**Background**

Cold stores, clinics and pumping stations need their own supply when the mains fails. They have no plant room, so the machine stands outdoors beside the building, where people walk past it on all sides. We need an enclosed diesel generator set that is delivered complete. Volume is 800 a year.

**Goals**

- Carry 300 kVA at power factor 0.8, 400/230 V, 50 Hz, for the length of an outage, in air up to 40 °C.
- Start unattended on a signal and take load within 15 s at −10 °C.
- Run 10 hours at 75% of that load on one filling.
- Emit no more than 97 dB(A) sound power, the legal limit for outdoor sets of this output.
- Show its readings with the doors locked, and let anyone stop it from outside.
- Give access to filters, batteries and fuel filler through doors that open at least 90° and stay open in wind. Oil and coolant drain from outside.
- Let any bearing of the alternator be changed on site, with engine and alternator left in place.

**Constraints**

- Running size at most 4.5 m long, 1.6 m wide and 2.4 m high; mass at most 4,000 kg without fuel.
- Moving parts guarded to ISO 13857; live parts reachable only with a key or tool.
- Rain that gets in must run out again, and not reach the switchgear.
- A crane lifts the complete set with a full tank.
- It stands on a level concrete pad.
- The site brings four single-core cables of up to 240 mm² with M10 lugs, from a duct below or along the ground. They may bend no tighter than 200 mm radius.
- The site also supplies 230 V, 10 A for stand-by needs.

The designer's answer:

**Power and fuel first**

The site load is 240 kW. I rate the alternator a tenth higher, at 330 kVA: 330,000 / (1.732 × 400) = 476 A. The bought engine is a six-cylinder turbocharged diesel giving 290 kW at 1,500 rpm. At site load it needs about 240 kW, plus at most 19 kW of alternator loss and 9 kW for the radiator fan, so 268 kW.

At 75% load the set makes 180 kW. With roughly 0.27 L/kWh that is 49 L/h, or 490 L for ten hours. An upright tank of 550 L across the full section would add only about 245 mm of length, which the limit allows. But it would close one end to the cooling air, or take a door's place along the side. The skid needs deep rails anyway, so the tank goes between them: 2,241 × 1,260 × 236 mm inside, or 666 L. The pick-up ends 33 mm above the floor, clear of water and sludge. Four baffles stop the fuel surging and tie the tank's top to its floor.

The rails are 5 mm S235 channels, 333 mm high. For lifting I consider eyes on the roof, but then a frame for 40 kN has to pass through a thin canopy. Instead two bars go through oval slots in the rails, with the slings outside the panels. Full, the set weighs about 4,070 kg. Spread evenly over the 3.2 m between the slots, that bends the rails with 40 kN × 3.2 m / 8 = 16 kN·m, or about 40 MPa. The heavy alternator near one end brings it to some 45 MPa. The cable port takes 110 mm out of the rear rail's web, and there it is some 50 MPa.

**One bearing, one axis**

A two-bearing alternator would fit the length, but needs a flexible coupling and alignment at every engine change. I choose a single-bearing machine. Its adaptor centres in the engine's SAE 1 housing (511.1 in 511.2 mm), and three 1.5 mm spring-steel discs bolt into the SAE 14 flywheel. The flywheel carries one end of the rotor, and a 6314 bearing carries the other.

The stator core is 420 mm long with a 350 mm bore and a 2 mm air gap. Each conductor has ten 1.6 mm strands and there are four parallel paths: 119 A / 20.1 mm² = 5.9 A/mm². At 10% overload the shaft carries 2,030 N·m. On the hub's 90 mm seat that is 45 kN at the key, and over 65 × 5 mm of flank it presses 139 MPa, about half of C45's yield, at least 275 MPa in bars as thick as the hub's. A short circuit gives a far higher peak of torque, for which key and hub have still to be worked out.

Engine and alternator stand as one unit on four rubber mounts, 620 mm apart across the set. In steady running the torque closes through the adaptor, but while the speed changes it can reach the mounts. The overload torque would then add 2,030 / 0.62 = 3.3 kN, or 334 kg, to one side. Even if all of it fell on an alternator mount that already bears 780 kg, the total stays under the mount's 1,200 kg.

**Quiet air in, hot air over people's heads**

Radiator and charge cooler shed about 170 kW. With 6.5 m³/s of air the rise is some 23 K. The air enters at the alternator's end, passes alternator and engine, and a belt-driven 860 mm fan pushes it through the coolers.

Plain louvres would pass the air but give noise a straight way out. Behind them I set a baffle with six airways 110 mm wide, 0.95 m² in all, between wool-filled splitters. This costs about 165 mm of length, which I have.

Hot air could leave through the end wall, but it would hit passers-by. So a sloping end floor turns it up through meshed openings in the roof, 0.65 m² clear. These also let rain in, so the chamber's floor is a welded gutter that falls to three scuppers. The alternator's bearer is a welded dam between the engine deck and the switchgear.

The silencer lies across this chamber, behind the radiator, so its heat stays out of the engine space. A 480 mm bellows in the level pipe takes some 10 mm of heat growth and the engine's rocking.

**Reaching things**

There are two doors a side, each held by a notched stay. A window faces the controller, and the stop button sits in a recess in the front end panel, where it can't be knocked. For the bearing, the intake wall unbolts and the middle of the baffle comes out behind it. The opening is 770 mm wide for an end bracket of 640 mm, which has to be lifted some 35 mm over the sill.

The site's cables come through a port in the rear rail or the intake-end member, or from below. The gland plate lies 282 mm above the pad, so under 45 mm glands a 240 mm² core can turn at 220 mm radius. The bars are 30 × 10 mm copper: 1.6 A/mm², and 2.5 at the bolt holes. They spread from 45 to 60 mm pitch to make room for the lugs.

A 1,500 W coolant heater, a 150 W charger and a 100 W alternator heater draw 7.6 A from the site.

**Making 800 a year**

A one-piece welded canopy would need painting and lifting whole. I use bolted trays of 2 mm galvanised sheet, laser cut, folded and powder coated, with 25 mm foam inside. There are many different panels and few of each, so press tools don't pay. Folding asks for notched corners and open trays.

Laminations are the opposite: 840 per stator, or 672,000 a year, so they are stamped. The adaptor, the end bracket and the alternator's fan are sand cast, because their windows and blades would be slow to fabricate; their seats are then machined. The alternator's frame is rolled and welded, stress relieved, and only then bored. The stop recess and the controller's housing are moulded. Engine, coolers, breaker, batteries, hinges, latches and mounts are bought.

Assembly starts with the welded skid and its mounts. Then come the cooling pack, the joined engine and alternator, the switchgear and the batteries. The sides and inner walls go up round them, followed by exhaust, doors, discharge wall and roofs. Baffle panel and intake wall close the set, and the rain cap goes on last.

**What holds and what doesn't**

- 300 kVA: met on ratings, with 268 of 290 kW used. For how many hours on end the engine may give that, its maker has to confirm. At the full 330 kVA the sum is 292 kW, just over the engine's rating. Running in 40 °C air is to be tested.
- Load within 15 s at −10 °C: to be tested.
- Ten hours: met. With 5% headspace 540 L is usable, or 11 hours.
- 97 dB(A): to be tested.
- Readings and outside stop: met.
- Doors: met, 105°. Holding in wind is to be tested. One battery stands mostly behind a door post: the other must come out first, and then it slides sideways.
- Outside drains: met, in the front rail.
- Bearing change: the opening is large enough; lifting the bracket out through it is to be tested.
- Size: met, 4.00 × 1.44 m over bolt heads and hinges, and 2.12 m high with the rain cap open.
- Mass: met, 3,533 kg with oil and coolant.
- ISO 13857: met. Slots of 9 or 10 mm would need 80 mm behind them, but the fan guard's sides lie about 78 mm from the blade tips, and the alternator's outlet screens only 53 mm from its fan. So both have slots of 8 mm, which need only 20 mm, and these stand closer together to keep the air's way open.
- Live parts: met, behind locked doors and screwed covers.
- Rain: drainage is provided, to be tested.
- Crane lift: the rails bear it, at some 50 of S235's 235 MPa. The bars aren't in the model yet and have to be sized; then they and the slots' edges are to be tested.
- Site cables: met, 220 mm radius, if the cores lie on the pad before they turn up.
- Site supply: met, 7.6 A.

Of the other weak spots I accept only the first. The radiator cap is under a bolted roof hatch, so topping up needs steps and a spanner, as on many such sets. The roof outlets have to carry a person. Ribs 6 mm thick and 188 mm apart would only just do so, at 234 MPa, and the 2.5 mm wire between them would bend. So they are 8 mm thick and stand 94 mm apart: 1,000 N gives 175 MPa in the longest rib, and some 150 MPa in the wire under a sole of 100 × 280 mm. No rib can pass the stack, so the roof stays closed beside it. Together this takes 0.04 m² from the outlets and costs the fan at most 13 Pa. I estimate a short circuit at 4 kA at first and only 0.7 kA sustained, so a quick trip has to come from the first peak. At 0.7 kA the overload trip takes minutes, while a faulty cable heats. The breaker therefore has a 24 V shunt release, which the controller fires after a delay. The winding's insulation is class H, while slot wedges of G10 would be good to only about 130 °C. A wedge that loosens in the heat can drop into the air gap, so they are of G7, a silicone-glass laminate of class H too.

The length of the breaker's delay is still open, and the model that follows doesn't have it. It must let pump motors start, so it has to be worked out from their starting currents and times. It protects people, so we won't release the set to you before it is set.

design.py (build123d, millimetres) builds the pieces and their assembly, and ends with product, the parts list, where each made piece names the folder of its shop programs. Its other words: bodies: what moves as one, the first standing still; joins: how the copies of a body hold; joints: a tree, each at 0 in the pose drawn; stops: copies that meet at the end of a range; loops: pins that close a linkage; couples: gears, screws, belts and cables; cables: drawn only; order: each copy with the way it comes from, and how far; show: about six seconds of the product at work; yearly: how many are made in a year; spec: the ratings, loads, sizes and flows of such a product; drives: what moves each axis; tools: tool points with their payload. Part 1 of 10:

FILE: design.py
"""Enclosed diesel generator set, 330 kVA, 400 V, 50 Hz, 1500 rpm.

X runs from the intake end to the discharge end; the front, with window and stop button, is -Y.
The pieces of a module are drawn about that module's origin: skid, canopy, cooling, exhaust and switchgear about the
intake end of the skid, engine and alternator about the crank axis at the flywheel housing's face, doors about their hinge.
"""
import re
from dataclasses import dataclass, field
from math import acos, atan2, copysign, cos, degrees, dist, hypot, radians, sin, sqrt, tan

from build123d import *


# ---------------------------------------------------------------- Sizes: the whole set
LENGTH, HALF, HEIGHT = 3990, 705, 1940  # HALF is half the width
VOLTS, AMPS, HERTZ = 400, 476, 50
RATED_TORQUE, PEAK_TORQUE = 1850, 2030  # N m at 1500 rpm
SIDES = {"front": -1, "rear": 1}
RIGHT, LEFT, REAR, FRONT, UP, DOWN = (1, 0, 0), (-1, 0, 0), (0, 1, 0), (0, -1, 0), (0, 0, 1), (0, 0, -1)
SAE_X, CRANK_Z = 1440, 660
CRANK = Pos(SAE_X, 0, CRANK_Z)

# ---------------------------------------------------------------- Sizes: skid and tank
SKID_L, SKID_H, RAIL_T, RAIL_LIP = 3510, 333, 5, 24
WEB = 635
BAY = WEB - RAIL_T
TOE_L, TOE_H = 140, 125
TOW_X, TOW_Z, TOW_SLOT = 155, 222, (100, 44)  # a crane takes the set by two bars through these slots, with the slings outside the canopy
RIB_X, RIB_T, RIB_EYE, RIB_EYE_Z = (1020, 2520), 20, 30, 200  # a jack lifts under the rib; its eye takes a lashing, which pulls down and outward
ANCHOR_X, ANCHOR_Y, ANCHOR_D = (300, SKID_L - 300), 677, 18
END_MEMBER_X, END_MEMBER_FOOT, WEEP_D, WEEP_AT = 225, 60, 12, (130, 550)
TANK_X, TANK_Z, TANK_T = (1040, SKID_L - END_MEMBER_X), 10, 4
DECK_Z = 254  # top of the tank
CABLE_PORT, CABLE_PORT_AT, EDGE_TRIM_T, JOIST = (320, 110), (790, 85), 2, (54, 40)  # a port for the site's cables in the rear rail; two joists carry the switchgear
ENTRY_Y = -450  # a like port in the skid's intake end, in line with the gland plate
DECK_LEDGE, SCUPPER, SCUPPER_Z, LIMBER, LIMBER_Y = 55, (60, 12), 275, (40, 20), (-580, 0, 580)  # the discharge chamber's floor falls to three scuppers
CORNER_SEAL_X = (3060, 3085)
BAFFLE_X, BAFFLE_T, BAFFLE_FLANGE, PLUG_WELD, PLUG_WELD_Y = (1480, 1930, 2400, 2930), 3, 35, (40, 12), range(-500, 501, 200)
BEARER_X, BEARER_W, BEARER_T, BEARER_R, BEARER_Z = (1120, 2410), 120, 6, 8, 310
MOUNT_Y, MOUNT_H, MOUNT_PITCH, MOUNT_BASE = 310, 60, 150, 5
ENGINE_MOUNT_D, ALTERNATOR_MOUNT_D = 90, 110  # each bears 235 and 780 kg; full torque adds 330 to one side's pair
FILLER_AT, FILLER_D, FILLER_BORE, FILLER_H, FILLER_PITCH, FILLER_THREAD_L = (2080, 510), 76, 66, 130, 2, 18
SENDER_AT, VENT_AT, PICKUP_AT, RETURN_AT = (2220, 560), (1800, 560), (1680, 420), (1400, 420)  # a baffle stands between pick-up and return
TANK_PORTS = (SENDER_AT, VENT_AT, PICKUP_AT, RETURN_AT)
PORT_THREAD, PORT_D, PORT_H, PORT_SPIGOT, FINE_PITCH, SEAL_T = 30, 58, 16, 40, 1.5, 2
PORT_Z = DECK_Z + PORT_H + SEAL_T
FUEL_DRAIN, OIL_DRAIN, COOLANT_DRAIN = (1192, 44), (2330, 289), (2822, 289)
DRAINS = (FUEL_DRAIN, OIL_DRAIN, COOLANT_DRAIN)
DRAIN_THREAD, DRAIN_D, DRAIN_COLLAR, DRAIN_PROUD, DRAIN_L, HOSE_TAIL_L = 16, 28, 36, 4, 25, 30
DRAIN_INNER_Y = DRAIN_L - DRAIN_PROUD - WEB
DECK_DRAINS = [(x, DECK_Z + DRAIN_THREAD / 2) for x in (1230, 2822)]  # in the rear rail, flush with the deck
DIP_TUBE_L, SIPHON_GAP, SIPHON_REACH = 225, 3, 20  # fuel is drawn 33 above the tank's floor and water drained from 3 above it

# ---------------------------------------------------------------- Sizes: canopy
T, GUARD_T, LINING = 2, 1.5, 25  # sheet and foam
BEND_R, ROOF_R = 3, 4  # inside radii
GASKET_T, GASKET_GAP = 3, 2  # sponge gaskets, free and squeezed
NOTCH, ROOF_NOTCH = T + BEND_R + 1, T + ROOF_R + 1  # relief at the corners of a tray
SKIN, BASE, TOP = HALF - T, SKID_H + 2, HEIGHT - T
DEPTH, TAB, LIP = 45, 39, 22  # returns, end tabs and seal lips of the panels
SEAM_X, POST_X = (450, 2980), (1545, 1885)
MIDDLE_X = sum(SEAM_X) / 2
SILL_Z, HEAD_Z = 492, 1776
OVERHANG_Z = 665
ROOF_LIP, ROOF_JOINT, ROOF_MITRE, ROOF_BOLT_Z = 35, 3220, 26, 1922
ROOF_BOLT_X = {"end": (58, 364), "header": tuple(MIDDLE_X + x for x in (-1055, -350, 350, 1055)), "joint": (3158,), "grille": (3278, 3612, 3948)}
FOOT_BOLT_X = {"end": (100, 370), "sill": tuple(MIDDLE_X + x for x in (-1150, -400, 400, 1150)), "discharge": (3160, 3430)}
FLANGE_BOLT_Y, SEAM_BOLT_Y = SKIN - 28, SKIN - 23
WALL_LIP, WALL_BOLT_Z = 20, (365, 865, 1365, 1865)
END_RIVET_Z, SLOPE_RIVETS = (1013, 1435, 1858), (100, 480)
INTAKE_HALF, INTAKE_Z, BLADE_PITCH, BLADE_DEPTH = 550, (560, 1760), 100, 75
BLADE_Z = range(*INTAKE_Z, BLADE_PITCH)
CHEEK_X, CHEEK_H, BIRD_SLOT, BIRD_PITCH, BIRD_COUNT = BLADE_DEPTH + 8, INTAKE_Z[1] - INTAKE_Z[0] + 30, (80, 20), (86, 25), (14, 41)
BAFFLE_RIVET_X, BAFFLE_RIVET_Z, INTAKE_BAFFLE_X = 294, (439, 811, 1183, 1555), 273
AIRWAY_W, AIRWAY_PITCH, AIRWAY_Z, AIRWAYS = 110, 220, (400, 1850), 6  # 0.95 m2 for 6.5 m3/s of cooling air
CASING_W, CASING_NOSE, CASING_Z, CASING_SLOT, CASING_SLOTS, CASING_SLOT_PITCH = 80, 110, (BASE + NOTCH, TOP - LINING - 3), (80, 20), 25, 60  # intake splitters
SERVICE_HALF, SERVICE_Z, SERVICE_BOLT_Z = (3 * AIRWAY_PITCH - AIRWAY_W) / 2, (374, AIRWAY_Z[1]), (358, 1880)  # the baffle's middle, with three splitters, unbolts
BULKHEAD_X, BULKHEAD_BOLT_X, BULKHEAD_BOLT_Z = 3065, 3089, (388, 600, 800, 1322, 1597, 1889)
SPLITTER = ((3622, 1895), (3622, 1333), (3370, 1264))
SPLITTER_LEDGE, LEDGE_BOLT_Y = 36, (-300, 300)  # the splitter carries the middle of the grille roof
SPLITTER_RIVETS = ((3602, 1864), (3602, 1654), (3602, 1444), (3575, 1341), (3399, 1293))
BOW_X, BOW_PITCH, BOW_W, INNER_HALF, RETAINER_W, RETAINER_SCREW_Y = (850, 1600, 2350), 750, 90, 650, 140, (-560, 0, 560)
HATCH_AT, HATCH, HATCH_HOLE, HATCH_PITCH = (2940, -60), 200, 150, 160
JOINT_LIP = 50  # the roofs' flanges at their joint carry the outlets' ribs
OUTLETS = {"inner": (3077, 3205), "middle": (3235, 3609), "outer": (3668, 3956)}  # 0.65 m2 clear in all: the cooling air leaves at 10 m/s, for under 115 Pa
OUTLET_HALF, OUTLET_RIB, OUTLET_RIB_Y, OUTLET_BAR, OUTLET_LAP, STACK_LAND = 640, (8, 20), range(-564, 565, 94), 8, 8, 95  # a rib bears a man's 1000 N with 175 MPa
WIRE_D, WIRE_PITCH, CROSS_WIRE_PITCH = 2.5, 10.5, 94  # gaps of 8, for which ISO 13857 asks 20 to what is hot; the silencer lies 37 under them

# ---------------------------------------------------------------- Sizes: doors
DOOR_GAP, DOOR_DEPTH, DOOR_LIP, DOOR_SWING, DOOR_SEAL_H = 5, 35, 18, 105, 11
DOOR_LIP_END = 48  # the upright lips stop short of the corners to let the punch by
HINGE_INSET, HINGE_PROUD, HINGE_W, HINGE_H, HINGE_T, HINGE_Z, HINGE_SCREWS = 2, 9, 77, 103, 6, 544, (27, 32)
OPENING_W, OPENING_H, DOOR_Z = POST_X[0] - SEAM_X[0], HEAD_Z - SILL_Z, (HEAD_Z + SILL_Z) / 2
DOOR_X, DOOR_HALF = (DOOR_GAP - HINGE_INSET, OPENING_W - DOOR_GAP - HINGE_INSET), OPENING_H / 2 - DOOR_GAP
LATCH_X, LATCH_FACE, LATCH_PAN, LATCH_STUDS, PADDLE_PIVOT, PADDLE_SWING = 980, (153, 118), (124, 88), (36, 51), (42, 8), 35
LATCH_FLOOR, BOLT_Y, BOLT_FINGER = 23, (DEPTH + T, DEPTH + T + 14), (PADDLE_PIVOT[0], 57)
POST_EDGE, STRIKE_H, STRIKE_T, STRIKE_SCREWS, STRIKE_PIN_D, STRIKE_PIN_L = OPENING_W - HINGE_INSET, 74, 5, (20, 15), 10, 82  # for a pull of 500 N
STRIKE_PIN_AT = (POST_EDGE - 41, BOLT_Y[0] - STRIKE_PIN_D / 2)
NUT_PLATE, STIFFENER_Z, STIFFENER_W = (25, 90, 6), -170, 80
DOOR_INSIDE_X, DOOR_INSIDE_HALF = (DOOR_X[0] + DOOR_LIP + 2, DOOR_X[1] - DOOR_LIP - 2), DOOR_HALF - DOOR_LIP - 2
WINDOW_AT, WINDOW, WINDOW_R, GLAZING_W, GLAZING_LAP, GLASS_LAP, GLASS_T = (368, 123), (302, 422), 90, 22, 9, 7, 4
STAY_Z, STAY_T, STAY_W, STAY_PIN, STAY_DOOR_AT, STAY_HEADER_AT = 1738, 4, 30, 8, (200, 62), (450, 72)
STAY_SHOULDER, STAY_WASHER, STAY_WASHER_T, STAY_NOTCH, STAY_FOOT = 8, (16, 8.4), 1.6, 10, 240
STOP_AT, STOP_FACE, STOP_WELL, STOP_DEPTH, STOP_SCREWS, STOP_WALL, STOP_DRAFT, STOP_TRAVEL = (379, 1176), 128, 100, 44, 46, 3, 4, 5
# Each door: the way from hinge to latch along X, and its side.
DOORS = {"front left": (1, -1), "front right": (-1, -1), "rear left": (1, 1), "rear right": (-1, 1)}
DOOR_FRAMES = {name: Plane((SEAM_X[way < 0] + way * HINGE_INSET, side * SKIN, DOOR_Z), x_dir=(way, 0, 0), z_dir=(0, 0, -way * side)).location for name, (way, side) in DOORS.items()}

# ---------------------------------------------------------------- Sizes: engine, from the crank axis at the housing's face
SAE_BORE, SAE_PCD, DISC_RECESS, DISC_PCD, FLYWHEEL_FLOOR = 511.2, 530.2, 466.7, 438.15, 25.4  # SAE J617 housing 1, SAE J620 flywheel 14
BORE, THROW, ROD_L, PISTON_CROWN, MAIN_D, PIN_D, GUDGEON_D, ROD_W = 112, 74.5, 240, 75, 90, 80, 44, 46
BLOCK_X, CYLINDER_PITCH, SKIRT, JACKET, SUMP_Z, BLOCK_TOP, HEAD_TOP = (140, 1020), 135, 190, 135, -110, 390, 520
CYLINDER_X = [sum(BLOCK_X) / 2 + (k - 2.5) * CYLINDER_PITCH for k in range(6)]
WATER_HALF, PUMP_PORT_X, PUMP_PORT_Z, OUTLET_PORT_D, OUTLET_PORT_Z = 95, (931, 974), (57, 73), 28, 496  # the water's way through the engine
MAIN_X = [sum(BLOCK_X) / 2 + (k - 3) * CYLINDER_PITCH for k in range(7)]
NUMBER_PAD, NUMBER_PAD_AT, SPARE_BOSS, SPARE_BOSS_AT = (100, 44), (300, 66), 44, (371, 189)  # cast on the block's exhaust side
CRANK_ANGLES = (60, 180, 300, 300, 180, 60)  # from +Y toward +Z
FLYWHEEL_STUDS, PULLEY_STUDS = (100, 8), (62, 6)  # circle and count
TIMING_X, BELT_X, BELT_W, BELT_T, PULLEY_D, CHARGER_PULLEY_D, CHARGER_AT = 1065, 1135, 28, 5, 200, 70, (-330, 370)
TENSIONER_AT, TENSIONER_R, TENSIONER_X, TENSIONER_PEG, TENSIONER_SWING = (-214, 260), 38, (1092, 1108), (8, 26), 25
IDLER_D, IDLER_AXLE, IDLER_ARM, IDLER_ANGLE = 74, 17, 90, -55  # on the slack run, where it brings the belt's path to 1715
TIMING_CHIN, TIMING_CHEEK, TIMING_KNEE, TIMING_SHOULDER = (185, -125, 40), (280, 130), (185, 200), (100, 430)
TURBO_AT, TURBINE_X, TURBO_INLET_X, MANIFOLD_AT = (-310, 540), 500, 230, (-195, 435)
OIL_FILTER_AT, FUEL_FILTERS, STARTER_AT, FUEL_PUMP_AT = (704, -310, 168), ((610, 250, 330), (730, 250, 330)), (-262, -50), (215, 200)
CHARGER_R, FUEL_PUMP_R, HOUSING_R, MODULE_PLUG_X, MODULE_PLUG_Y, MODULE_PLUG_Z = 73, 55, 272, (300, 410), JACKET + 70, 340
SENSOR_L, SENSORS = 45, {"speed": (89, HOUSING_R + 4, 0), "oil pressure": (MAIN_X[1], SKIRT, 40), "coolant heat": (MAIN_X[0], JACKET, 365)}
WATER_PUMP_AT, PUMP_NOSE, CHARGE_LEAD_D, LEAD_CLIPS = (-272, 130), 45, 14, ((816, -400, 263), (800, -420, 75))
HARNESS_D, HARNESS_CLIP_X, CLIP_WALL, CLIP_REACH, SHELF_HALF = 10, (-150, 80), 1.5, 20, 125
FOOT_Z, FOOT_REACH = BEARER_Z + MOUNT_H - CRANK_Z, 360
ENGINE_FOOT_X, ENGINE_FOOT_W, ENGINE_FOOT_TOP, FOOT_T, FOOT_R, GUSSET_T = BEARER_X[1] - SAE_X, 100, 30, 10, 15, 8
GUSSET_HEAD, GUSSET_TOE = (SKIRT + FOOT_T + 20, ENGINE_FOOT_TOP), (FOOT_REACH - 10, FOOT_Z + FOOT_T + 12)  # the gussets run up past both rows of bolts
CLEANER_X, CLEANER_D, CLEANER_Y, CLEANER_SHELF, SHELF_T, INTAKE_BORE = -70, 280, (-130, 300), 325, 5, 100
SHIELD_Y, SHIELD_POSTS = -450, {1830: (995, 1286), 2206: (1079, 1401)}  # each post's place and the heights of its bolts; all but the first pass through vents
SHIELD_BOLTS = [(x, z) for x, heights in SHIELD_POSTS.items() for z in heights]
SHIELD_ARM, SHIELD_ARM_Z, SHIELD_FOOT, SHIELD_FOOT_BOLTS, SHIELD_POST_T = (30, 2, 4), 1026, (104, 44, 8), 38, 3  # the arm is square tube: side, wall, corner
SHIELD_ARM_Y = (SHIELD_Y + GUARD_T + SHIELD_POST_T, -JACKET - SHIELD_FOOT[2])
SHIELD = ((1690, 1025), (2247, 1025), (2298, 1497), (2065, 1497), (2040, 1330), (1690, 1330))

# ---------------------------------------------------------------- Sizes: alternator, from the same origin
ADAPTOR_L, ADAPTOR_R, ADAPTOR_WALL, SAE_FLANGE_T, VENT_X = 200, 292, 10, 14, (-170, -30)
RING_D, RING_BORE, RING_RECESS, RING_T, RING_PCD, CAST_FLANGE_T, PILOT_L = 640, 540, 552, 20, 614, 15, 5
BARREL_X, BARREL_R, BARREL_T, BARREL_WEEP_X, LUG_T = (-860, -ADAPTOR_L - RING_T), 294, 6, (-830, -420), 12
LANDING_BAR, LANDING_ANGLES, LANDING_SHOULDER, DOWEL = (50, 25), range(45, 360, 90), 4, (12, 40)
AIR_GUIDE_X, AIR_GUIDE_CONE, AIR_GUIDE_EYE, AIR_GUIDE_R = -172.5, (238, 252), 360, 4
LEAD_WINDOW, STATOR_LEAD_X, STATOR_LEAD_Y, STATOR_LEAD_D = (-830, -760, -70, 70, 15), -800, (-45, -15, 15, 45), 22
SMALL_LEADS, SMALL_LEAD_D = {"auxiliary": (-775, 55), "heater": (-775, -55), "field plus": (-822, 5), "field minus": (-822, -5)}, 4
ALTERNATOR_FOOT_X, FOOT_HEEL, FOOT_TOP = BEARER_X[0] - SAE_X, 210, -60
STACK_X, STATOR_D, STATOR_BORE, AIR_GAP, SLOTS, SLOT_W, SLOT_R, OVERHANG = (-740, -320), 536, 350, 2, 48, 12, (178, 216), 90
LINER_T, LINER_CUFF, WEDGE_T, SLOT_CORNER = 0.3, 5, 2, 1
END_TURNS_R, HEATER_X, HEATER_T, HEATER_BLOCK, HEATER_BLOCK_AT, HEATER_BLOCK_SCREWS, HEATER_BLOCK_FOOT, GLAND_Z = 245, (-267, -247), 3, (26, 32, 32), (-800, -116), 23, 4, 491
POLES, POLE_W, SHOE_W, SHOE_R, COIL_W, DAMPER_D, DAMPER_R, DAMPER_ANGLES, DAMPER_T = 4, 120, 190, 138, 35, 10, 160, (-24, -8, 8, 24), 4
COIL_ROOT, FORMER_T, VALLEY_R = POLE_W / 2 + 11, 12, 92
V_BLOCK_X, V_BLOCK_L, V_BLOCK_R = (-630, -430), 50, (142, 162)
BAND_R, BAND_X, COIL_PACKER_W = (168.5, 172.5), (DAMPER_T + 1, FORMER_T + COIL_W), 170  # from the stack's end; 70 MPa in the band at 2250 rpm
ROTOR_LEAD_D, EXCITER_LEAD_R, FIELD_LEAD_R, FIELD_LEAD_ANGLES, LEAD_BAND_X, SHAFT_BODY_R = 6, 86, 52, (12, 258), (-804, -790), 48  # leads of 10 mm2, 5.5 A/mm2
EXCITER_X, EXCITER_D, EXCITER_ROTOR_D, EXCITER_POLES, EXCITER_POLE_W, EXCITER_SLOTS, EXCITER_SLOT_W, EXCITER_SLOT_R = (-925, -875), 320, 200, 8, 34, 24, 9, (75, 97)
FIELD_AMPS, EXCITER_AMPS, EXCITER_VOLTS, AUXILIARY_VOLTS = 55, 3, 58, 80  # at full load and power factor 0.8
EXCITER_COIL_W, EXCITER_COIL_R = 21, (EXCITER_ROTOR_D / 2 + 8, EXCITER_D / 2 - 24)
RECTIFIER_X, RECTIFIER_SEAT_X, RECTIFIER_T, DIODE_R, DIODE_ANGLES = (-967, -955), -977, 5, 66, (-55, 0, 55)  # outboard of the exciter, with the diodes toward the bearing
DIODE_FACE, DIODE_PLATE_R, LEAD_PASS_R, LEAD_LOOP_X = RECTIFIER_X[0] - RECTIFIER_T, (49, 96), 56, -994
RECTIFIER_KEY, RECTIFIER_KEY_X, RECTIFIER_KEY_DEPTH, DISC_KEYWAY_L = (20, 8, 7), -956.5, 4, 15  # DIN 6885 A 8 x 7 drives the disc; its press fit only centres it
RECTIFIER_D, RECTIFIER_SCREW_R = 196, 65  # the exciter's stator passes over the disc; the screws' heads stay 8 from the exciter's end turns
SHAFT_SEATS = {"bearing": 70, "rectifier": 80, "exciter": 85, "core": 110, "hub": 90}
PRESS = {"bearing": 0.02, "exciter": 0.06, "rectifier": 0.1, "core": 0.1, "hub": 0.06, "stator": 0.1, "exciter stator": 0.2}  # interference on the diameter; the stator's only centres it, its dowels take the torque
BEARING_X, BEARING_D, BALL_D, BALLS, BALL_PCD, RACE_SHOULDERS, BEARING_SEAL_T = (-1055, -1020), 150, 25.4, 8, 110, (95, 125), 2  # bearing 6314
WAVE_SPRING, BRACKET_END, CAP_T, O_RING = (BEARING_D, 134, 6), -1068, 12, (149, 3.5)  # the spring is solid at 4, which leaves 2 of end float
DISCS, DISC_T, CLAMP_RING_T, HUB_PILOT, HUB_PCD = 3, 1.5, 8, 110, 146
HUB_X, HUB_R, HUB_FLANGE_R, HUB_FLANGE_T, HUB_PILOT_L = (-100, FLYWHEEL_FLOOR - DISCS * DISC_T), 90, 124, 18, 10
KEY, KEY_X, KEYWAY_DEPTHS = (90, 25, 14), -46, (9, 5.4)  # DIN 6885 A 25 x 14
ROTOR_FAN_X, ROTOR_FAN_D, ROTOR_FAN_T, ROTOR_FAN_BLADES, ROTOR_FAN_PAD = (-165, -80), 480, 12, 11, 2
SCREEN_X, SCREEN_SPAN, SCREEN_SLOT_W, VENT_SLOT_W, SCREEN_SLOT_L, COWL_SLOT_L = (VENT_X[0] - 5, VENT_X[1] + 12), 89, 8, 9, 60, 60  # the fan turns 53 behind the screens
SCREEN_SLOT_ANGLES, COWL_SLOT_ANGLES = [a / 2 for a in range(-140, 141, 5) if abs(abs(a) - 60) > 8], range(165, 376, 3)
SCREEN_SLOT_X = [sum(VENT_X) / 2 + x for x in (-34, 34)]
COWL_X, COWL_R = (BRACKET_END - CAP_T, BARREL_X[0] - RING_T - CAST_FLANGE_T - 2), 280
COWL_SLOT_X = [sum(COWL_X) / 2 + x for x in (-34, 34)]
COWL_LUGS, COWL_LUG, COWL_LUG_T, COWL_PCD = 6, (24, 34, 24), 3, 600  # width, foot and leg
BRACKET_ARM_W, HAND_HOLE_R, HAND_HOLE_X = 70, 116, -935  # four hand holes leave the bearing's boss on four arms
DIODE_COVER_X, DIODE_COVER_SPAN, DIODE_PORT_X, DIODE_PORT_SPAN, DIODE_COVER_SCREWS = (-1068, -925), (18, 72), (-1056, -937), (25, 65), (21, 69)  # toward the rear left door
REAR_LUG_X, REAR_LUG_HALF, REAR_LUG_EYE_Z, LUG_EYE = BARREL_X[0] - RING_T - CAST_FLANGE_T - LUG_T, 105, 360, 40
TERMINAL_BOX_X, TERMINAL_BOX_HALF, TERMINAL_BOX_Z, TERMINAL_BOX_T, TERMINAL_LIPS, LID_SKIRT = (-855, -425), 172, (465, 705), 3, (34, 22), 35  # it stands high and back, to give the output cables their bow
TERMINAL_BOX_MID, TERMINAL_FLOOR, LID_BOLTS, SADDLE_Y, SADDLE_T = sum(TERMINAL_BOX_X) / 2, TERMINAL_BOX_Z[0] + TERMINAL_BOX_T, (194, 120), (-85, 165), 3
LEAD_SLOT, LEAD_RISE_Y = (-760, -562, 42, 78, 10), 60  # where the leads pass the box's floor
SMALL_LEAD_SEATS = {lead: (-745, LEAD_RISE_Y + y) for lead, y in (("heater", -12), ("field minus", -4), ("field plus", 4), ("auxiliary", 12))}
LINK_Z, LINK_POST_Z, REGULATOR, REGULATOR_AT, REGULATOR_HOLES, BOARD_T = (552, 668), (598, 632), (150, 100), (-750, 585), (68, 43), 1.6
REGULATOR_SOCKETS, MAINS_PITCH, BOARD_R = {"auxiliary": (45, -40), "sensing": (-16, -40), "field": (-45, -40)}, 7.62, 3

# ---------------------------------------------------------------- Sizes: cooling
FAN_Z, FAN_D, FAN_X, FAN_GAP, FAN_BLADES, FAN_RING_L = 1010, 860, 2720, 10, 8, 60
RADIATOR_X, RADIATOR_HALF, RADIATOR_T, RADIATOR_Z, BEAM_H = (2850, 3054), 560, 3, (390, 1650), 42
RADIATOR_MID, CORE_BOLT_Z = sum(RADIATOR_X) / 2, (580, 880, 1180, 1480)
CORE_X, CORE_Z, WATER_CORE_Y, AIR_CORE_Y = (2880, 3048), (500, 1520), (-530, 170), (180, 530)
SHROUD_X, SHROUD_HALF, SHROUD_Z = 2700, 505, (495, 1525)
GUARD_X, GUARD_KNEE, GUARD_LAP, GUARD_BOLT_Z, MESH, MESH_PITCH = 2455, (2640, 1340), 42, (628, 998, 1368), (8, 32), (12, 38)  # ISO 13857 asks 20 behind slots of 8, but 80 behind slots of 10; the blade tips lie 78 behind the sides
BELT_GUARD_X, BELT_GUARD_Z = (2296, 2490, 2628), (560, 776, 1180)
GUARD_TOE = 316  # the guard's edge slants up past the engine foot's gusset from this width
APRON_GAP, APRON_TOP, BLANK_HALF = 8, 580, 205  # ISO 13857: a gap of 8 lies over 20 from the damper, and so do the floor's slots
GUARD_GAP = 10  # between the fan guard and the engine, which rocks by 6 here; ISO 13857 asks 80 from such a gap to what turns
HOSE_BORE, HOSE_WALL, HOSE_R, CHARGE_D, CHARGE_WALL, CHARGE_R, COUPLER_L, STUB_L = 50, 6, 100, 76.1, 2.6, 135, 110, 50
STUB_X, OVERFLOW_X, OVERFLOW_D, OVERFLOW_CLIP_Z = CORE_X[0] - 5, 2812, 14, (1050, 1450)
TOP_HOSE = ((2390, -175, 1195), (2390, -175, 1470), (2610, -175, 1595), (STUB_X, -175, 1595))
BOTTOM_HOSE = ((2290, -410, 600), (2290, -410, 445), (STUB_X, -410, 445))
COUPLER_GAP, HUMP, BEAD, BEAD_H = 34, 6, (2, 10), 1.6  # a hump between the tubes' ends takes the engine's rocking; beads hold 1 kN of boost
BEAD_WIRE = 2
BEAD_RING_R = (CHARGE_D + 0.1 + BEAD_WIRE) / 2
CHARGE_END_X = CORE_X[0] - STUB_L - COUPLER_GAP
HOT_PIPE = ((1770, -240, 1392), (1770, -240, 1580), (2230, -140, 1580), (2560, 350, 1580), (CHARGE_END_X, 350, 1580))
COLD_PIPE = ((2290, 450, 965), (2290, 450, 440), (CHARGE_END_X, 450, 440))
PIPE_CLAMP_X, PIPE_CLAMP_BOSS, PIPE_STAY_W, PIPE_STAY_T, PIPE_STAY_BOLTS = 2725, 54, 64, 4, (16, 28)  # the bolts: to each side, and from the beam's web
BEAM_X = (RADIATOR_X[0] + 2 * RADIATOR_T + 1, RADIATOR_X[1] - 2 * RADIATOR_T - 1)
TIE_Z, TIE_W, TIE_T, TIE_BOLT_X, TIE_BOLT_Y = 1620, 64, 4, 2905, 672  # the cooling pack's top ties
INLET_HOSE = ((2290, 210, 1110), (2290, 450, 1110), (2290, 450, 920))
INTAKE_HOSE = tuple((SAE_X + x, y, CRANK_Z + TURBO_AT[1]) for x, y in ((CLEANER_X, CLEANER_Y[0] - 5), (CLEANER_X, TURBO_AT[0]), (TURBO_INLET_X + 45, TURBO_AT[0])))
HEATER_Y, HEATER_BORE, HEATER_HOSE_WALL, HEATER_HOSE_R, HEATER_STUB_L = SKIRT + 48, 19, 4, 30, 30
HEATER_FEED = ((2238, JACKET + 5, 888), (2238, HEATER_Y, 888), (2238, HEATER_Y, 636), (2130, HEATER_Y, 636))  # from the jacket's floor down to the heater's
HEATER_RETURN = ((1965, HEATER_Y, 709), (1965, HEATER_Y, 800), (1965, 200, 900), (1965, 200, 1018), (1965, JACKET + 5, 1018))  # rises all the way to the jacket's top

# ---------------------------------------------------------------- Sizes: exhaust
EXHAUST_D, EXHAUST_WALL, ELBOW_R, EXHAUST_Z, RISER_AT, WRAP, WRAP_LAP = 114.3, 2, 152, 1810, (2172, TURBO_AT[0]), 3, 18
TURBINE_TOP, MICA_T, BELLOWS_L, EXHAUST_FLANGE, EXHAUST_PCD, EXHAUST_FLANGE_T = 1340, 2, 180, 196, 166, 10
BELLOWS_Z, PIPE_AT = (TURBINE_TOP + MICA_T, TURBINE_TOP + MICA_T + BELLOWS_L), (RISER_AT[1], EXHAUST_Z)
LONG_BELLOWS_L, BELLOWS_NECK, FOLD_PITCH, FOLD_H = 480, 65, 14, 5  # 25 folds in the level run take its 10 of growth and the engine's rocking, 0.4 a fold each
LONG_BELLOWS_X = (RISER_AT[0] + ELBOW_R, RISER_AT[0] + ELBOW_R + LONG_BELLOWS_L)
JOINT_X, JOINT_GAP, SPIGOT_L, LAGGING, LAGGING_X = 3130, 2, 135, 18, (LONG_BELLOWS_X[0], 3055)
RISER_L, TAIL_PIPE_L = EXHAUST_Z - ELBOW_R - BELLOWS_Z[1], JOINT_X - JOINT_GAP - LONG_BELLOWS_X[1]
HANGER_W, HANGER_BOLT_Y, HANGER_PLAY = 30, 115, 10
PIPE_HOLE, COLLAR, COLLAR_PITCH, COLLAR_X = 170, 200, 160, BULKHEAD_X + T + MICA_T
SILENCER_AT, SILENCER_D, SILENCER_Y, SILENCER_T, SILENCER_RIM = (3370, 1715), 380, (-620, 520), 1.5, 5
PARTITION_Y, SILENCER_BAFFLE_Y, CORE_OFFSET, CORE_PROUD, SLEEVE_T, CONDENSATE_Z = -390, (-220, 330), 85, 20, 5, -162
CRADLE_Y, CRADLE_Z, CRADLE_BOLT_Z, CRADLE_T = (-500, 400), (1470, 1650), (1580, 1620), 3
STACK_Y, STACK_D, STACK_Z, FLAP_PIVOT, FLAP_SWING, TUBE_PLAY = -470, 127, 1982, (78, -4), 80, 0.2
STACK_L = STACK_Z - SILENCER_AT[1] - SILENCER_D / 2 + 40
CORE_SLOT, CORE_SLOT_ANGLES, CORE_SLOT_Y = (6, 48), range(10, 360, 20), range(SILENCER_BAFFLE_Y[0] + 35, SILENCER_BAFFLE_Y[1], 60)
SILENCER_CORE_Y, RETURN_CORE_Y = [(y - CORE_PROUD, SILENCER_BAFFLE_Y[1] + CORE_PROUD) for y in (SILENCER_BAFFLE_Y[0], PARTITION_Y)]

# ---------------------------------------------------------------- Sizes: switchgear and batteries
BOX_X, BOX_Y, BOX_LIP, CONTROL_Z, PANEL_Y = (560, 1020), (-545, -363), 25, (945, 1335), -560
BREAKER_BOX_Z, BREAKER_BOX_FRONT, STAND_X, STAND_T, BOBBIN_H, BOBBIN_X = (340, 935), -590, (535, 1045), 3, 25, (610, 970)
STAND_BOLT_X, SEAL_LIP, CORNER_SEAM, PANEL_SEAL = (STAND_X[0] + 35, STAND_X[1] - 35), 18, 0.25, (11, 19)
WELL, WELL_AT, CABLE_ENTRY = (310, 155, 60), (800, -503), (245, 115)  # the gland plate lies 282 above the ground: under 45 long glands, 240 mm2 single cores turn at R 220
WELL_Z = BREAKER_BOX_Z[0] - WELL[2]
STAND_Y = BOX_Y[1] + BOBBIN_H + STAND_T
BOBBIN_Z = {"breaker": (420, 860), "control": (1000, 1280)}
BAR_W, BAR_T, BAR_END, BAR_REACH, POLE_PITCH, POST_H, PALM_T = 30, 10, 15, 58, 45, 30, 6
LUG_D, LUG_L, PALM_W, EARTH_LUG_L, EARTH_PALM_W, CONICAL_WASHER = 25, 82, 37, 65, 28, (23, 10.5, 2.5)  # DIN 46235 for 185 and 95 mm2, DIN 6796 for M10
OUTPUT_CABLE_D, CLEAT, CLEAT_BOLTS = 24, (236, 50, 15), 108
BREAKER_AT, BREAKER, PLATE_Y, TOGGLE_SWING = (770, 688), (140, 256, 105), -481, 30
BAR_X = [BREAKER_AT[0] + k * POLE_PITCH for k in (-1, 0, 1, 2)]  # L1, L2, L3, N
BAR_Y, BAR_Z, BAR_POST_Z, CT_Z = PLATE_Y - POST_H - BAR_T, (400, 866), (480, 780), 527
SITE_PITCH, SPREADER_Z, SPREADER_R, NEUTRAL_SET_Z, NEUTRAL_SET_R = 60, (491, 503), 10, (570, 700), 60  # spread, the site's lugs stand 18 apart at 240 mm2 and 12 at 300
SITE_X, SPREAD = [BREAKER_AT[0] + k * SITE_PITCH for k in (-1, 0, 1, 2)], SITE_PITCH - POLE_PITCH
BARRIER_X, BARRIER_T, BARRIER_Y, BARRIER_TOP, BARRIER_TONGUE = [x + POLE_PITCH / 2 for x in BAR_X[:3]], 2, (-580, -538, -425), 912, 23  # front, step and back
LINK_SHROUD, LINK_SHROUD_T, LINK_SHROUD_LAP = (POLE_PITCH - 1, 110), 1, 22
TERMINAL_Z = [BREAKER_AT[1] + s * (BREAKER[1] / 2 - BAR_END) for s in (-1, 1)]
LINK_Y = -TERMINAL_BOX_HALF + TERMINAL_BOX_T + LINK_SHROUD_T + POST_H
OUTPUT_X, DROP_Y, LINE_Z = sum(BAR_X) / 4, LINK_Y + BAR_T + LUG_D / 2, BAR_Z[1] + LUG_D / 2  # where the output cables leave the terminal box and enter the breaker box
PLATE_X, PLATE_Z, EARTH_BAR_X, EARTH_BAR_Z = (680, 920), (450, 820), (650, 880), 395
EARTH_BAR_T, EARTH_BAR_HOLES, GLAND_PLATE_T, CABLE_SEAL_T = 5, range(EARTH_BAR_X[0] + BAR_END, EARTH_BAR_X[1], 50), 3, 4
SITE_END = {BAR_Z[0] + BAR_END: 10, BAR_Z[0] + 3 * BAR_END: 10}  # height and size of each bolt; bar end to DIN 43673
LOAD_BAR_Z, LOAD_BAR_BOLTS = (BAR_Z[0], TERMINAL_Z[0] + BAR_END), SITE_END | {BAR_POST_Z[0]: 8, TERMINAL_Z[0]: 10}
ANGLE_BARS = {"link": (*LINK_Z, {LINK_Z[0] + BAR_END: 10} | dict.fromkeys(LINK_POST_Z, 8)), "line": (TERMINAL_Z[1] - BAR_END, BAR_Z[1], {TERMINAL_Z[1]: 10}),
              "neutral": (*BAR_Z, SITE_END | dict.fromkeys((*BAR_POST_Z, CT_Z), 8))}  # its spare hole takes the site's link to the earth bar
DIN_X, DIN_Z, DIN_H = (640, 940), (1228, 1085), 7.5  # EN 60715 top-hat rail 35 x 7.5
DEVICE_GAP, TERMINAL_HALF, TERMINAL_H = 0.4, 26, 40
DEVICES = {"Miniature breaker": (17.6, 43), "Engine breaker": (17.6, 43), "Relay": (27, 39), "Isolator": (35.6, 43), "Battery charger": (90, 45),  # width and half the height
           **dict.fromkeys(("Terminal", "Fuse terminal", "Earth terminal"), (8, TERMINAL_HALF))}
RAILS = (  # what sits on each rail, from the left
    {"control breaker": "Miniature breaker", "engine breaker": "Engine breaker", "fuel relay": "Relay", "start relay": "Relay", "isolator": "Isolator", "mains breaker": "Miniature breaker", "charger": "Battery charger"},
    {"door earth": "Earth terminal", "trip +": "Terminal", **dict.fromkeys(("control", "stop", "fuel coil", "start coil", "remote start", "level", "battery -", "battery +", "start", "charge", "CAN high", "CAN low", "fuel"), "Terminal"),
     **dict.fromkeys(("CT 1", "CT 2", "CT 3", "CT common"), "Terminal"), **dict.fromkeys(("L1", "L2", "L3"), "Fuse terminal"), **dict.fromkeys(("N", "mains L", "mains N", "heater L", "heater N", "trip -"), "Terminal"), "earth": "Earth terminal"})
DUCT, DUCT_Z, DUCT_WALL, DUCT_SLOT, DUCT_SLOT_PITCH, DUCT_SLOTS = (330, 40, 60), (1308, 1148), 1.5, 8, 12.5, 26  # above and below the upper rail
DOOR_STUD_AT, SILL_STUD_AT, CANOPY_EARTH_AT, RING_LUG_T, RING_LUG_L, RING_LUG_RISE = (650, 985), (500, -666), (400, -595), 1, 22, 3.5
CABLE_CLIP_BORE, CABLE_CLIP_H, LOOM_Z, LOOM_CLIP_X = 18, 12, 1040, (665, 715)
DECK_RUN_X, DECK_RUN_Y = 1280, (-395, 340)  # where cables lie on the tank
PANEL_HINGE, PANEL_HINGE_Z, PANEL_SWING, PANEL_LOCK_AT = (BOX_X[0] - 8, PANEL_Y + 4), (1020, 1260), 100, (975, 1140)
PANEL_HINGE_SCREWS = ((27, -19), (27, -7))
CONTROLLER_AT, CONTROLLER, BEZEL_H, SHELL_WALL, CONTROLLER_CUTOUT = (822, 1174), (216, 158), 12, 2.5, (184, 137)
CONTROLLER_BOARD, CONTROLLER_BOARD_HOLES, CONTROLLER_FIXINGS, COVER_H, SHELL_FILLET = (176, 128), ((-81, -27, 27, 81), (-58, 58)), (100, 50), 22, 0.8
CONTROLLER_SOCKETS = {"engine": ((-40, -28), 70), "current": ((-2, 44), 40), "voltage": ((58, 46), 38)}  # place, and width of the cover's window
SOCKET_WINDOW_H, RIBBON_AT, KEY_SWITCH_H, KEY_GAP, KEY_WEB, BOSS_D, BOSS_BORE, RIB_W = 18, (0, -12), 5, 0.2, 0.5, 5.6, 2.3, 1.5
DISPLAY, DISPLAY_AT, KEY_D, KEY_ROW, KEY_PITCH, ARROW_D, ARROWS_AT = (70, 40), (0, 22), 16, -44, 28, 11, (-66, 22)
BATTERY, BATTERY_AT, BATTERY_POSTS, POST_HEIGHT, TRAY_T, TRAY_H = (353, 175, 190), (1853, -512), (150, 58), 17, 3, 32  # EN 50342 case L5
BATTERY_LID, POST_WELL, STRAP, STRAP_PAD_T, TIE_ROD_X, TIE_ROD_L, TIE_ROD_TIP = DECK_Z + TRAY_T + BATTERY[2], (115, 28), (40, 20), 3, BATTERY[0] + 28, 200, 14
EARTH_STUDS, EARTH_LUG_T = ((972, -590), (900, -MOUNT_Y)), 4
BATTERY_TOP, POST_D = BATTERY_LID - POST_HEIGHT, (19.5, 17.9)  # the posts stand in wells, their tops level with the lid
PINCH_AT, PINCH_HALF, TAKE_OFF, FUSE_STUD, BATTERY_FUSE_L = (-16, 9), 17, 23, 8, 30  # the post clamp's bolt and its M6 take-off
SWITCH_AT, SWITCH_POST, SWITCH_BODY, SWITCH_SCREWS, SWITCH_STUDS, SWITCH_STUD_L = (1390, -590, 560), (100, 40), (70, 45), 26, 18, 22  # the battery switch, above the sill
WIRE_Y, WIRE_Z, RISER_X, OUTLET_Z, EARTH_Y, GROMMET_D = -480, 1024, 975, 380, -395, 32  # where the control wiring passes the boxes' walls
GROMMETS = [((BOX_X[0], WIRE_Y, WIRE_Z), LEFT), ((BOX_X[1], WIRE_Y, WIRE_Z), RIGHT), ((RISER_X, WIRE_Y, CONTROL_Z[0]), DOWN), ((RISER_X, WIRE_Y, BREAKER_BOX_Z[1]), UP),
            ((BOX_X[1], WIRE_Y, OUTLET_Z), RIGHT), ((RISER_X, EARTH_Y, BREAKER_BOX_Z[0]), DOWN)]


# ================================================================ Sketches
def polygon(*corners):
    """A closed outline; a third number at a corner rounds it."""
    with BuildSketch() as outline:
        Polygon(*[c[:2] for c in corners], align=None)
        for corner in corners:
            if corner[2:] and corner[2]:
                fillet(outline.vertices().sort_by_distance((*corner[:2], 0))[0], corner[2])
    return outline.sketch


def rect(u0, u1, v0, v1, radius=0):
    return polygon((u0, v0, radius), (u1, v0, radius), (u1, v1, radius), (u0, v1, radius))


def rects(width, height, at=((0, 0),), radius=0):
    return Sketch([rect(*pair(width / 2, u), *pair(height / 2, v), radius).face() for u, v in at])


def discs(diameter, at=((0, 0),)):
    with BuildSketch() as outline:
        with Locations(*at):
            Circle(diameter / 2)
    return outline.sketch


def slots(length, width, at=((0, 0),), angle=0):
    with BuildSketch() as outline:
        with Locations(*at):
            SlotOverall(length, width, rotation=angle)
    return outline.sketch


def hexagon(across_flats):
    return polygon(*ring(across_flats / cos(radians(30)), 6))


def cushion(width, height, bulge, radius):
    """A rectangle with bowed sides and round corners."""
    u, v = width / 2, height / 2
    corners = [(u - bulge, v - bulge), (bulge - u, v - bulge), (bulge - u, bulge - v), (u - bulge, bulge - v)]
    with BuildSketch() as outline:
        with BuildLine():
            for k, middle in enumerate([(0, v), (-u, 0), (0, -v), (u, 0)]):
                ThreePointArc(corners[k], middle, corners[(k + 1) % 4])
        make_face()
        fillet(outline.vertices(), radius)
    return outline.sketch


def pierced(outline, *openings):
    with BuildSketch() as face:
        add(outline)
        for opening in openings:
            add(opening, mode=Mode.SUBTRACT)
    return face.sketch


def around(outline, count, start=0):
    return Sketch([face.rotate(Axis.Z, start + 360 * k / count) for k in range(count) for face in outline.faces()])


def polar(radius, angle, centre=(0, 0)):
    return centre[0] + radius * cos(radians(angle)), centre[1] + radius * sin(radians(angle))


def ring(diameter, count, start=0, centre=(0, 0)):
    return [polar(diameter / 2, start + 360 * k / count, centre) for k in range(count)]


def spaced(count, pitch, centre=0):
    return [centre + (k - (count - 1) / 2) * pitch for k in range(count)]


def steps(lo, hi, pitch):
    """As many places as fit between lo and hi at that pitch, centred."""
    return spaced(int((hi - lo) / pitch) + 1, pitch, (lo + hi) / 2)


def grid(us, vs):
    return [(u, v) for u in us for v in vs]


def pair(offset, centre=0):
    return centre - offset, centre + offset


def bent_section(path, thickness, radius=None):
    """The corners of a folded sheet's section. The path follows the face that is outside in the first bend; a third number is that bend's own inside radius."""
    points = [Vector(*p[:2]) for p in path]
    ways = [(b - a).normalized() for a, b in zip(points, points[1:])]
    turns = [copysign(1, a.cross(b).Z) for a, b in zip(ways, ways[1:])]
    normals = [Vector(-w.Y, w.X) * turns[0] for w in ways]
    shifts = [normals[0], *[(a + b) / (1 + a.dot(b)) for a, b in zip(normals, normals[1:])], normals[-1]]
    radii = [(*p, radius or (BEND_R if thickness == T else thickness))[2] for p in path[1:-1]]
    near = [0, *[inner + thickness * (turn == turns[0]) for inner, turn in zip(radii, turns)], 0]
    far = [0, *[inner + thickness * (turn != turns[0]) for inner, turn in zip(radii, turns)], 0]
    back = [p + s * thickness for p, s in zip(points, shifts)]
    return [*[(p.X, p.Y, r) for p, r in zip(points, near)], *[(p.X, p.Y, r) for p, r in zip(back, far)][::-1]]


def top_hat(width, thickness):
    """The path of a stiffener as deep as the lining, which hangs from v = 0."""
    return [(-width / 2, 0), (-LIP, 0), (-LIP, thickness - LINING), (LIP, thickness - LINING), (LIP, 0), (width / 2, 0)]


# ================================================================ Features, for use inside BuildPart
# A sketch across "x" is in (y, z), across "y" in (x, z), across "z" in (x, y). A plane may stand for the axis.
ACROSS = {"x": (Plane.YZ, RIGHT), "y": (Plane.XZ, REAR), "z": (Plane.XY, UP)}


def pad(axis, lo, hi, sketch, mode=Mode.ADD):
    plane, way = ACROSS[axis] if isinstance(axis, str) else (axis, axis.z_dir)
    extrude(sketch.moved(Pos(Vector(way) * min(lo, hi)) * plane.location), abs(hi - lo), dir=way, clean=len(sketch.faces()) < 12, mode=mode)


def cut(axis, lo, hi, sketch):
    pad(axis, lo, hi, sketch, Mode.SUBTRACT)


def fold(axis, lo, hi, path, thickness=T, radius=None):
    pad(axis, lo, hi, polygon(*bent_section(path, thickness, radius)))


def block(x0, x1, y0, y1, z0, z1, edge=0, mode=Mode.ADD):
    with BuildPart(mode=Mode.PRIVATE) as box:
        with Locations(((x0 + x1) / 2, (y0 + y1) / 2, (z0 + z1) / 2)):
            Box(abs(x1 - x0), abs(y1 - y0), abs(z1 - z0))
        if edge:
            fillet(box.edges(), edge)
    add(box.part, mode=mode)


def turn(axis, profile, at=(0, 0), mode=Mode.ADD):
    """Revolves a profile of (radius, height[, fillet]) about the axis through `at`."""
    plane, way = ACROSS[axis]
    origin = plane.from_local_coords(at)
    section = Plane(origin, x_dir=plane.x_dir, z_dir=plane.x_dir.cross(Vector(way)))
    revolve(polygon(*profile).moved(section.location), Axis(origin, way), mode=mode)


def blend(axis, sections, mode=Mode.ADD):
    """Lofts through (height, sketch) sections."""
    plane, way = ACROSS[axis]
    loft([sketch.face().moved(Pos(Vector(way) * height) * plane.location) for height, sketch in sections], ruled=True, mode=mode)


def pipe(points, diameter, bore=0, radius=0, mode=Mode.ADD):
    with BuildLine() as route:
        FilletPolyline(*points, radius=radius) if len(points) > 2 else Line(*points)
    section = pierced(discs(diameter), discs(bore)) if bore else discs(diameter)
    sweep(section.moved(facing(points[0], Vector(points[1]) - Vector(points[0]))), route.wire(), mode=mode)


def holes(*rows):
    """The holes of these fastenings: clearance through what is clamped, then the nut's seat or the thread."""
    for row in (FASTENINGS[name] for name in rows):
        for diameter, start, end in row.bores():
            with Locations(*[facing(p, row.out) * Pos(0, 0, -end) for p in row.at]):
                add(Solid.make_cylinder(diameter / 2, end - start), clean=False, mode=Mode.SUBTRACT)

def facing(origin, way):
    way = Vector(way).normalized()
    across = Vector(REAR) if abs(way.X) > 0.9 else Vector(RIGHT)
    return Plane(origin, x_dir=across - way * across.dot(way), z_dir=way).location


def edge_plane(a, b, y):
    """A plane across the edge a-b of a side panel (x, z): u runs from the edge into the panel on its left, v toward +Y."""
    way = Vector(b[0] - a[0], 0, b[1] - a[1]).normalized()
    return Plane((b[0], y, b[1]), x_dir=(-way.Z, 0, way.X), z_dir=-way)


def mirrored(piece):
    with BuildPart() as other:
        mirror(piece, Plane.XZ)
    return other.part


def closed_tray(length, width, depth, thickness, lips=None):
    """Stands on z = 0. Its walls meet edge to edge, and the seams and reliefs are welded shut. Lips, at its ends and along its sides, turn in to seat a gasket."""
    x, y, notch, inset = length / 2, width / 2, thickness + BEND_R + 1, thickness + CORNER_SEAM
    reach = x - (lips[0] + 1 if lips else notch)  # the sides' bends end where the punch still passes the ends' lips, and go on as seams
    with BuildPart() as tray:
        fold("y", *pair(y - notch), [(-x, depth - notch), (-x, 0), (x, 0), (x, depth - notch)], thickness)
        fold("x", *pair(reach), [(-y, depth - notch), (-y, 0), (y, 0), (y, depth - notch)], thickness)
        for s in (-1, 1):
            pad("y", s * y, s * (y - thickness), rect(*pair(x - inset), notch, depth))
            if lips:
                fold("y", *pair(y - inset), [(s * (x - lips[0]), depth), (s * x, depth), (s * x, notch)], thickness)
                cut("y", s * y, s * (y - thickness), rect(*pair(reach + thickness), depth - notch, depth))
                fold("x", *pair(reach), [(s * (y - lips[1]), depth), (s * y, depth), (s * y, notch)], thickness)
                for seam in ((notch - x, -reach - thickness), (reach + thickness, x - notch)):
                    pad("y", s * y, s * (y - thickness), rect(*seam, inset, notch))
                    pad("y", s * (y - notch), s * (y - inset), rect(*seam, 0, thickness))
            else:
                pad("x", s * x, s * (x - thickness), rect(*pair(y - inset), notch, depth))
    return tray.part


# ================================================================ Fastenings
# Screws are class 8.8, those of the coupling 10.9. What has no conical washer or lock nut goes in with thread locker, on the exhaust with anti-seize paste
CLEARANCE = {2.9: 3.2, 3: 3.4, 4: 4.5, 4.8: 5.3, 5: 5.5, 6: 6.6, 8: 9, 10: 11, 12: 13.5, 16: 17.5}
PITCH = {3: 0.5, 4: 0.7, 5: 0.8, 6: 1, 8: 1.25, 10: 1.5, 12: 1.75, 16: 2}
HEXAGON = {4: (7, 2.8, 3.2), 5: (8, 3.5, 4.7), 6: (10, 4, 5.2), 8: (13, 5.3, 6.8), 10: (16, 6.4, 8.4), 12: (18, 7.5, 10.8), 16: (24, 10, 14.8)}  # flats, head, nut
CLINCH = {4: (5.4, 7.9, 2), 5: (6.4, 8.7, 2), 6: (8.7, 11, 4), 8: (10.5, 12.7, 5.5)}  # shank, body, height


@dataclass
class Row:
    """Like screws whose heads bear at the points `at` and face `out`. With `host`, the nuts are fast in that copy's sheet; with no nut, what lies under `grip` is tapped."""
    screw: str
    at: list
    out: tuple
    grip: float
    nut: str = ""
    host: str = ""
    sheet: float = T
    frame: Location = field(default_factory=Location)

    @property
    def size(self):
        return tuple(map(float, re.search(r"([\d.]+)x([\d.]+)", self.screw).groups()))

    @property
    def way(self):
        return (self.frame * Pos(*self.out)).position - self.frame.position

    def bores(self):
        d, length = self.size
        if self.screw.startswith("Rivet"):
            return [(d + 0.1, 0, self.grip)]
        if self.host:
            return [(CLEARANCE[d], 0, self.grip - self.sheet), (CLINCH[d][0] if "Clinch" in self.nut else CLEARANCE[d], self.grip - self.sheet, self.grip)]
        if self.nut:
            return [(CLEARANCE[d], 0, self.grip)]
        return [(CLEARANCE[d], 0, self.grip), (d, self.grip, length + 2 * PITCH[d]) if d in PITCH else (round(0.8 * d, 1), self.grip, length + 1)]

    def places(self, piece):
        if piece == self.screw:
            return [self.frame * facing(p, self.out) for p in self.at]
        return [self.frame * facing(Vector(p) - Vector(self.out) * self.grip, -Vector(self.out)) for p in self.at if piece == self.nut]


def on_x(x, points):
    return [(x, y, z) for y, z in points]


def on_y(y, points):
    return [(x, y, z) for x, z in points]


def on_z(z, points):
    return [(x, y, z) for x, y in points]


def both(*names):
    return [f"{side} {name}" for side in SIDES for name in names]


SLOPE = ((SKID_L, BASE), (LENGTH - T, OVERHANG_Z))
SLOPE_ANGLE = degrees(atan2(OVERHANG_Z - BASE, LENGTH - T - SKID_L))
FASTENINGS = {}
for n, (side, s) in enumerate(SIDES.items(), 1):
    end_panel, discharge, outward = f"{side.title()} end panel-1", f"{side.title()} discharge panel-1", (0, s, 0)
    for where, host in (("end", end_panel), ("header", f"Header-{n}"), ("joint", discharge), ("grille", discharge)):
        FASTENINGS[f"{side} roof {where}"] = Row("Flange bolt M8x16", on_y(s * HALF, grid(ROOF_BOLT_X[where], [ROOF_BOLT_Z])), outward, 2 * T, "Clinch nut M8", host)
    for where, host in (("end", end_panel), ("sill", f"Sill-{n}"), ("discharge", discharge)):
        FASTENINGS[f"{side} foot {where}"] = Row("Flange bolt M8x20", on_z(SKID_H - RAIL_T, grid(FOOT_BOLT_X[where], [s * FLANGE_BOLT_Y])), DOWN, BASE + T - SKID_H + RAIL_T, "Clinch nut M8", host)
    for where, zs in (("sill", (BASE + 40, SILL_Z - 40)), ("header", (HEAD_Z + 40, TOP - 40))):
        FASTENINGS[f"{side} {where} left"] = Row("Flange bolt M6x12", on_x(SEAM_X[0] + T, grid([s * SEAM_BOLT_Y], zs)), RIGHT, 2 * T, "Clinch nut M6", end_panel)
        FASTENINGS[f"{side} {where} right"] = Row("Flange bolt M6x12", on_x(SEAM_X[1] - T, grid([s * SEAM_BOLT_Y], zs)), LEFT, 2 * T, "Clinch nut M6", discharge)
    FASTENINGS |= {
        f"{side} post foot": Row("Flange bolt M6x12", on_z(SILL_Z + T, grid(pair(110, MIDDLE_X), [s * SEAM_BOLT_Y])), UP, 2 * T, "Clinch nut M6", f"Sill-{n}"),
        f"{side} post head": Row("Flange bolt M6x12", on_z(HEAD_Z - T, grid(pair(110, MIDDLE_X), [s * SEAM_BOLT_Y])), DOWN, 2 * T, "Clinch nut M6", f"Header-{n}"),
        f"{side} intake wall": Row("Flange bolt M6x12", on_x(T, grid([s * FLANGE_BOLT_Y], WALL_BOLT_Z)), LEFT, 2 * T, "Clinch nut M6", end_panel),
        f"{side} intake baffle": Row("Rivet 5x4", on_y(s * SKIN, grid([BAFFLE_RIVET_X], BAFFLE_RIVET_Z)), outward, 2 * T),
        f"{side} bulkhead": Row("Flange bolt M8x16", on_y(s * SKIN, grid([BULKHEAD_BOLT_X], BULKHEAD_BOLT_Z)), outward, 2 * T, "Clinch nut M8", "Bulkhead-1"),
        f"{side} splitter": Row("Rivet 5x4", on_y(s * SKIN, SPLITTER_RIVETS), outward, 2 * T),
        f"{side} discharge wall": Row("Rivet 5x4", on_x(LENGTH - T, grid([s * FLANGE_BOLT_Y], END_RIVET_Z)), RIGHT, 2 * T),
        f"{side} slope": Row("Rivet 5x4", on_y(s * FLANGE_BOLT_Y, [polar(r, SLOPE_ANGLE, SLOPE[0]) for r in SLOPE_RIVETS]), on_y(0, [polar(1, SLOPE_ANGLE - 90)])[0], 2 * T),
    }
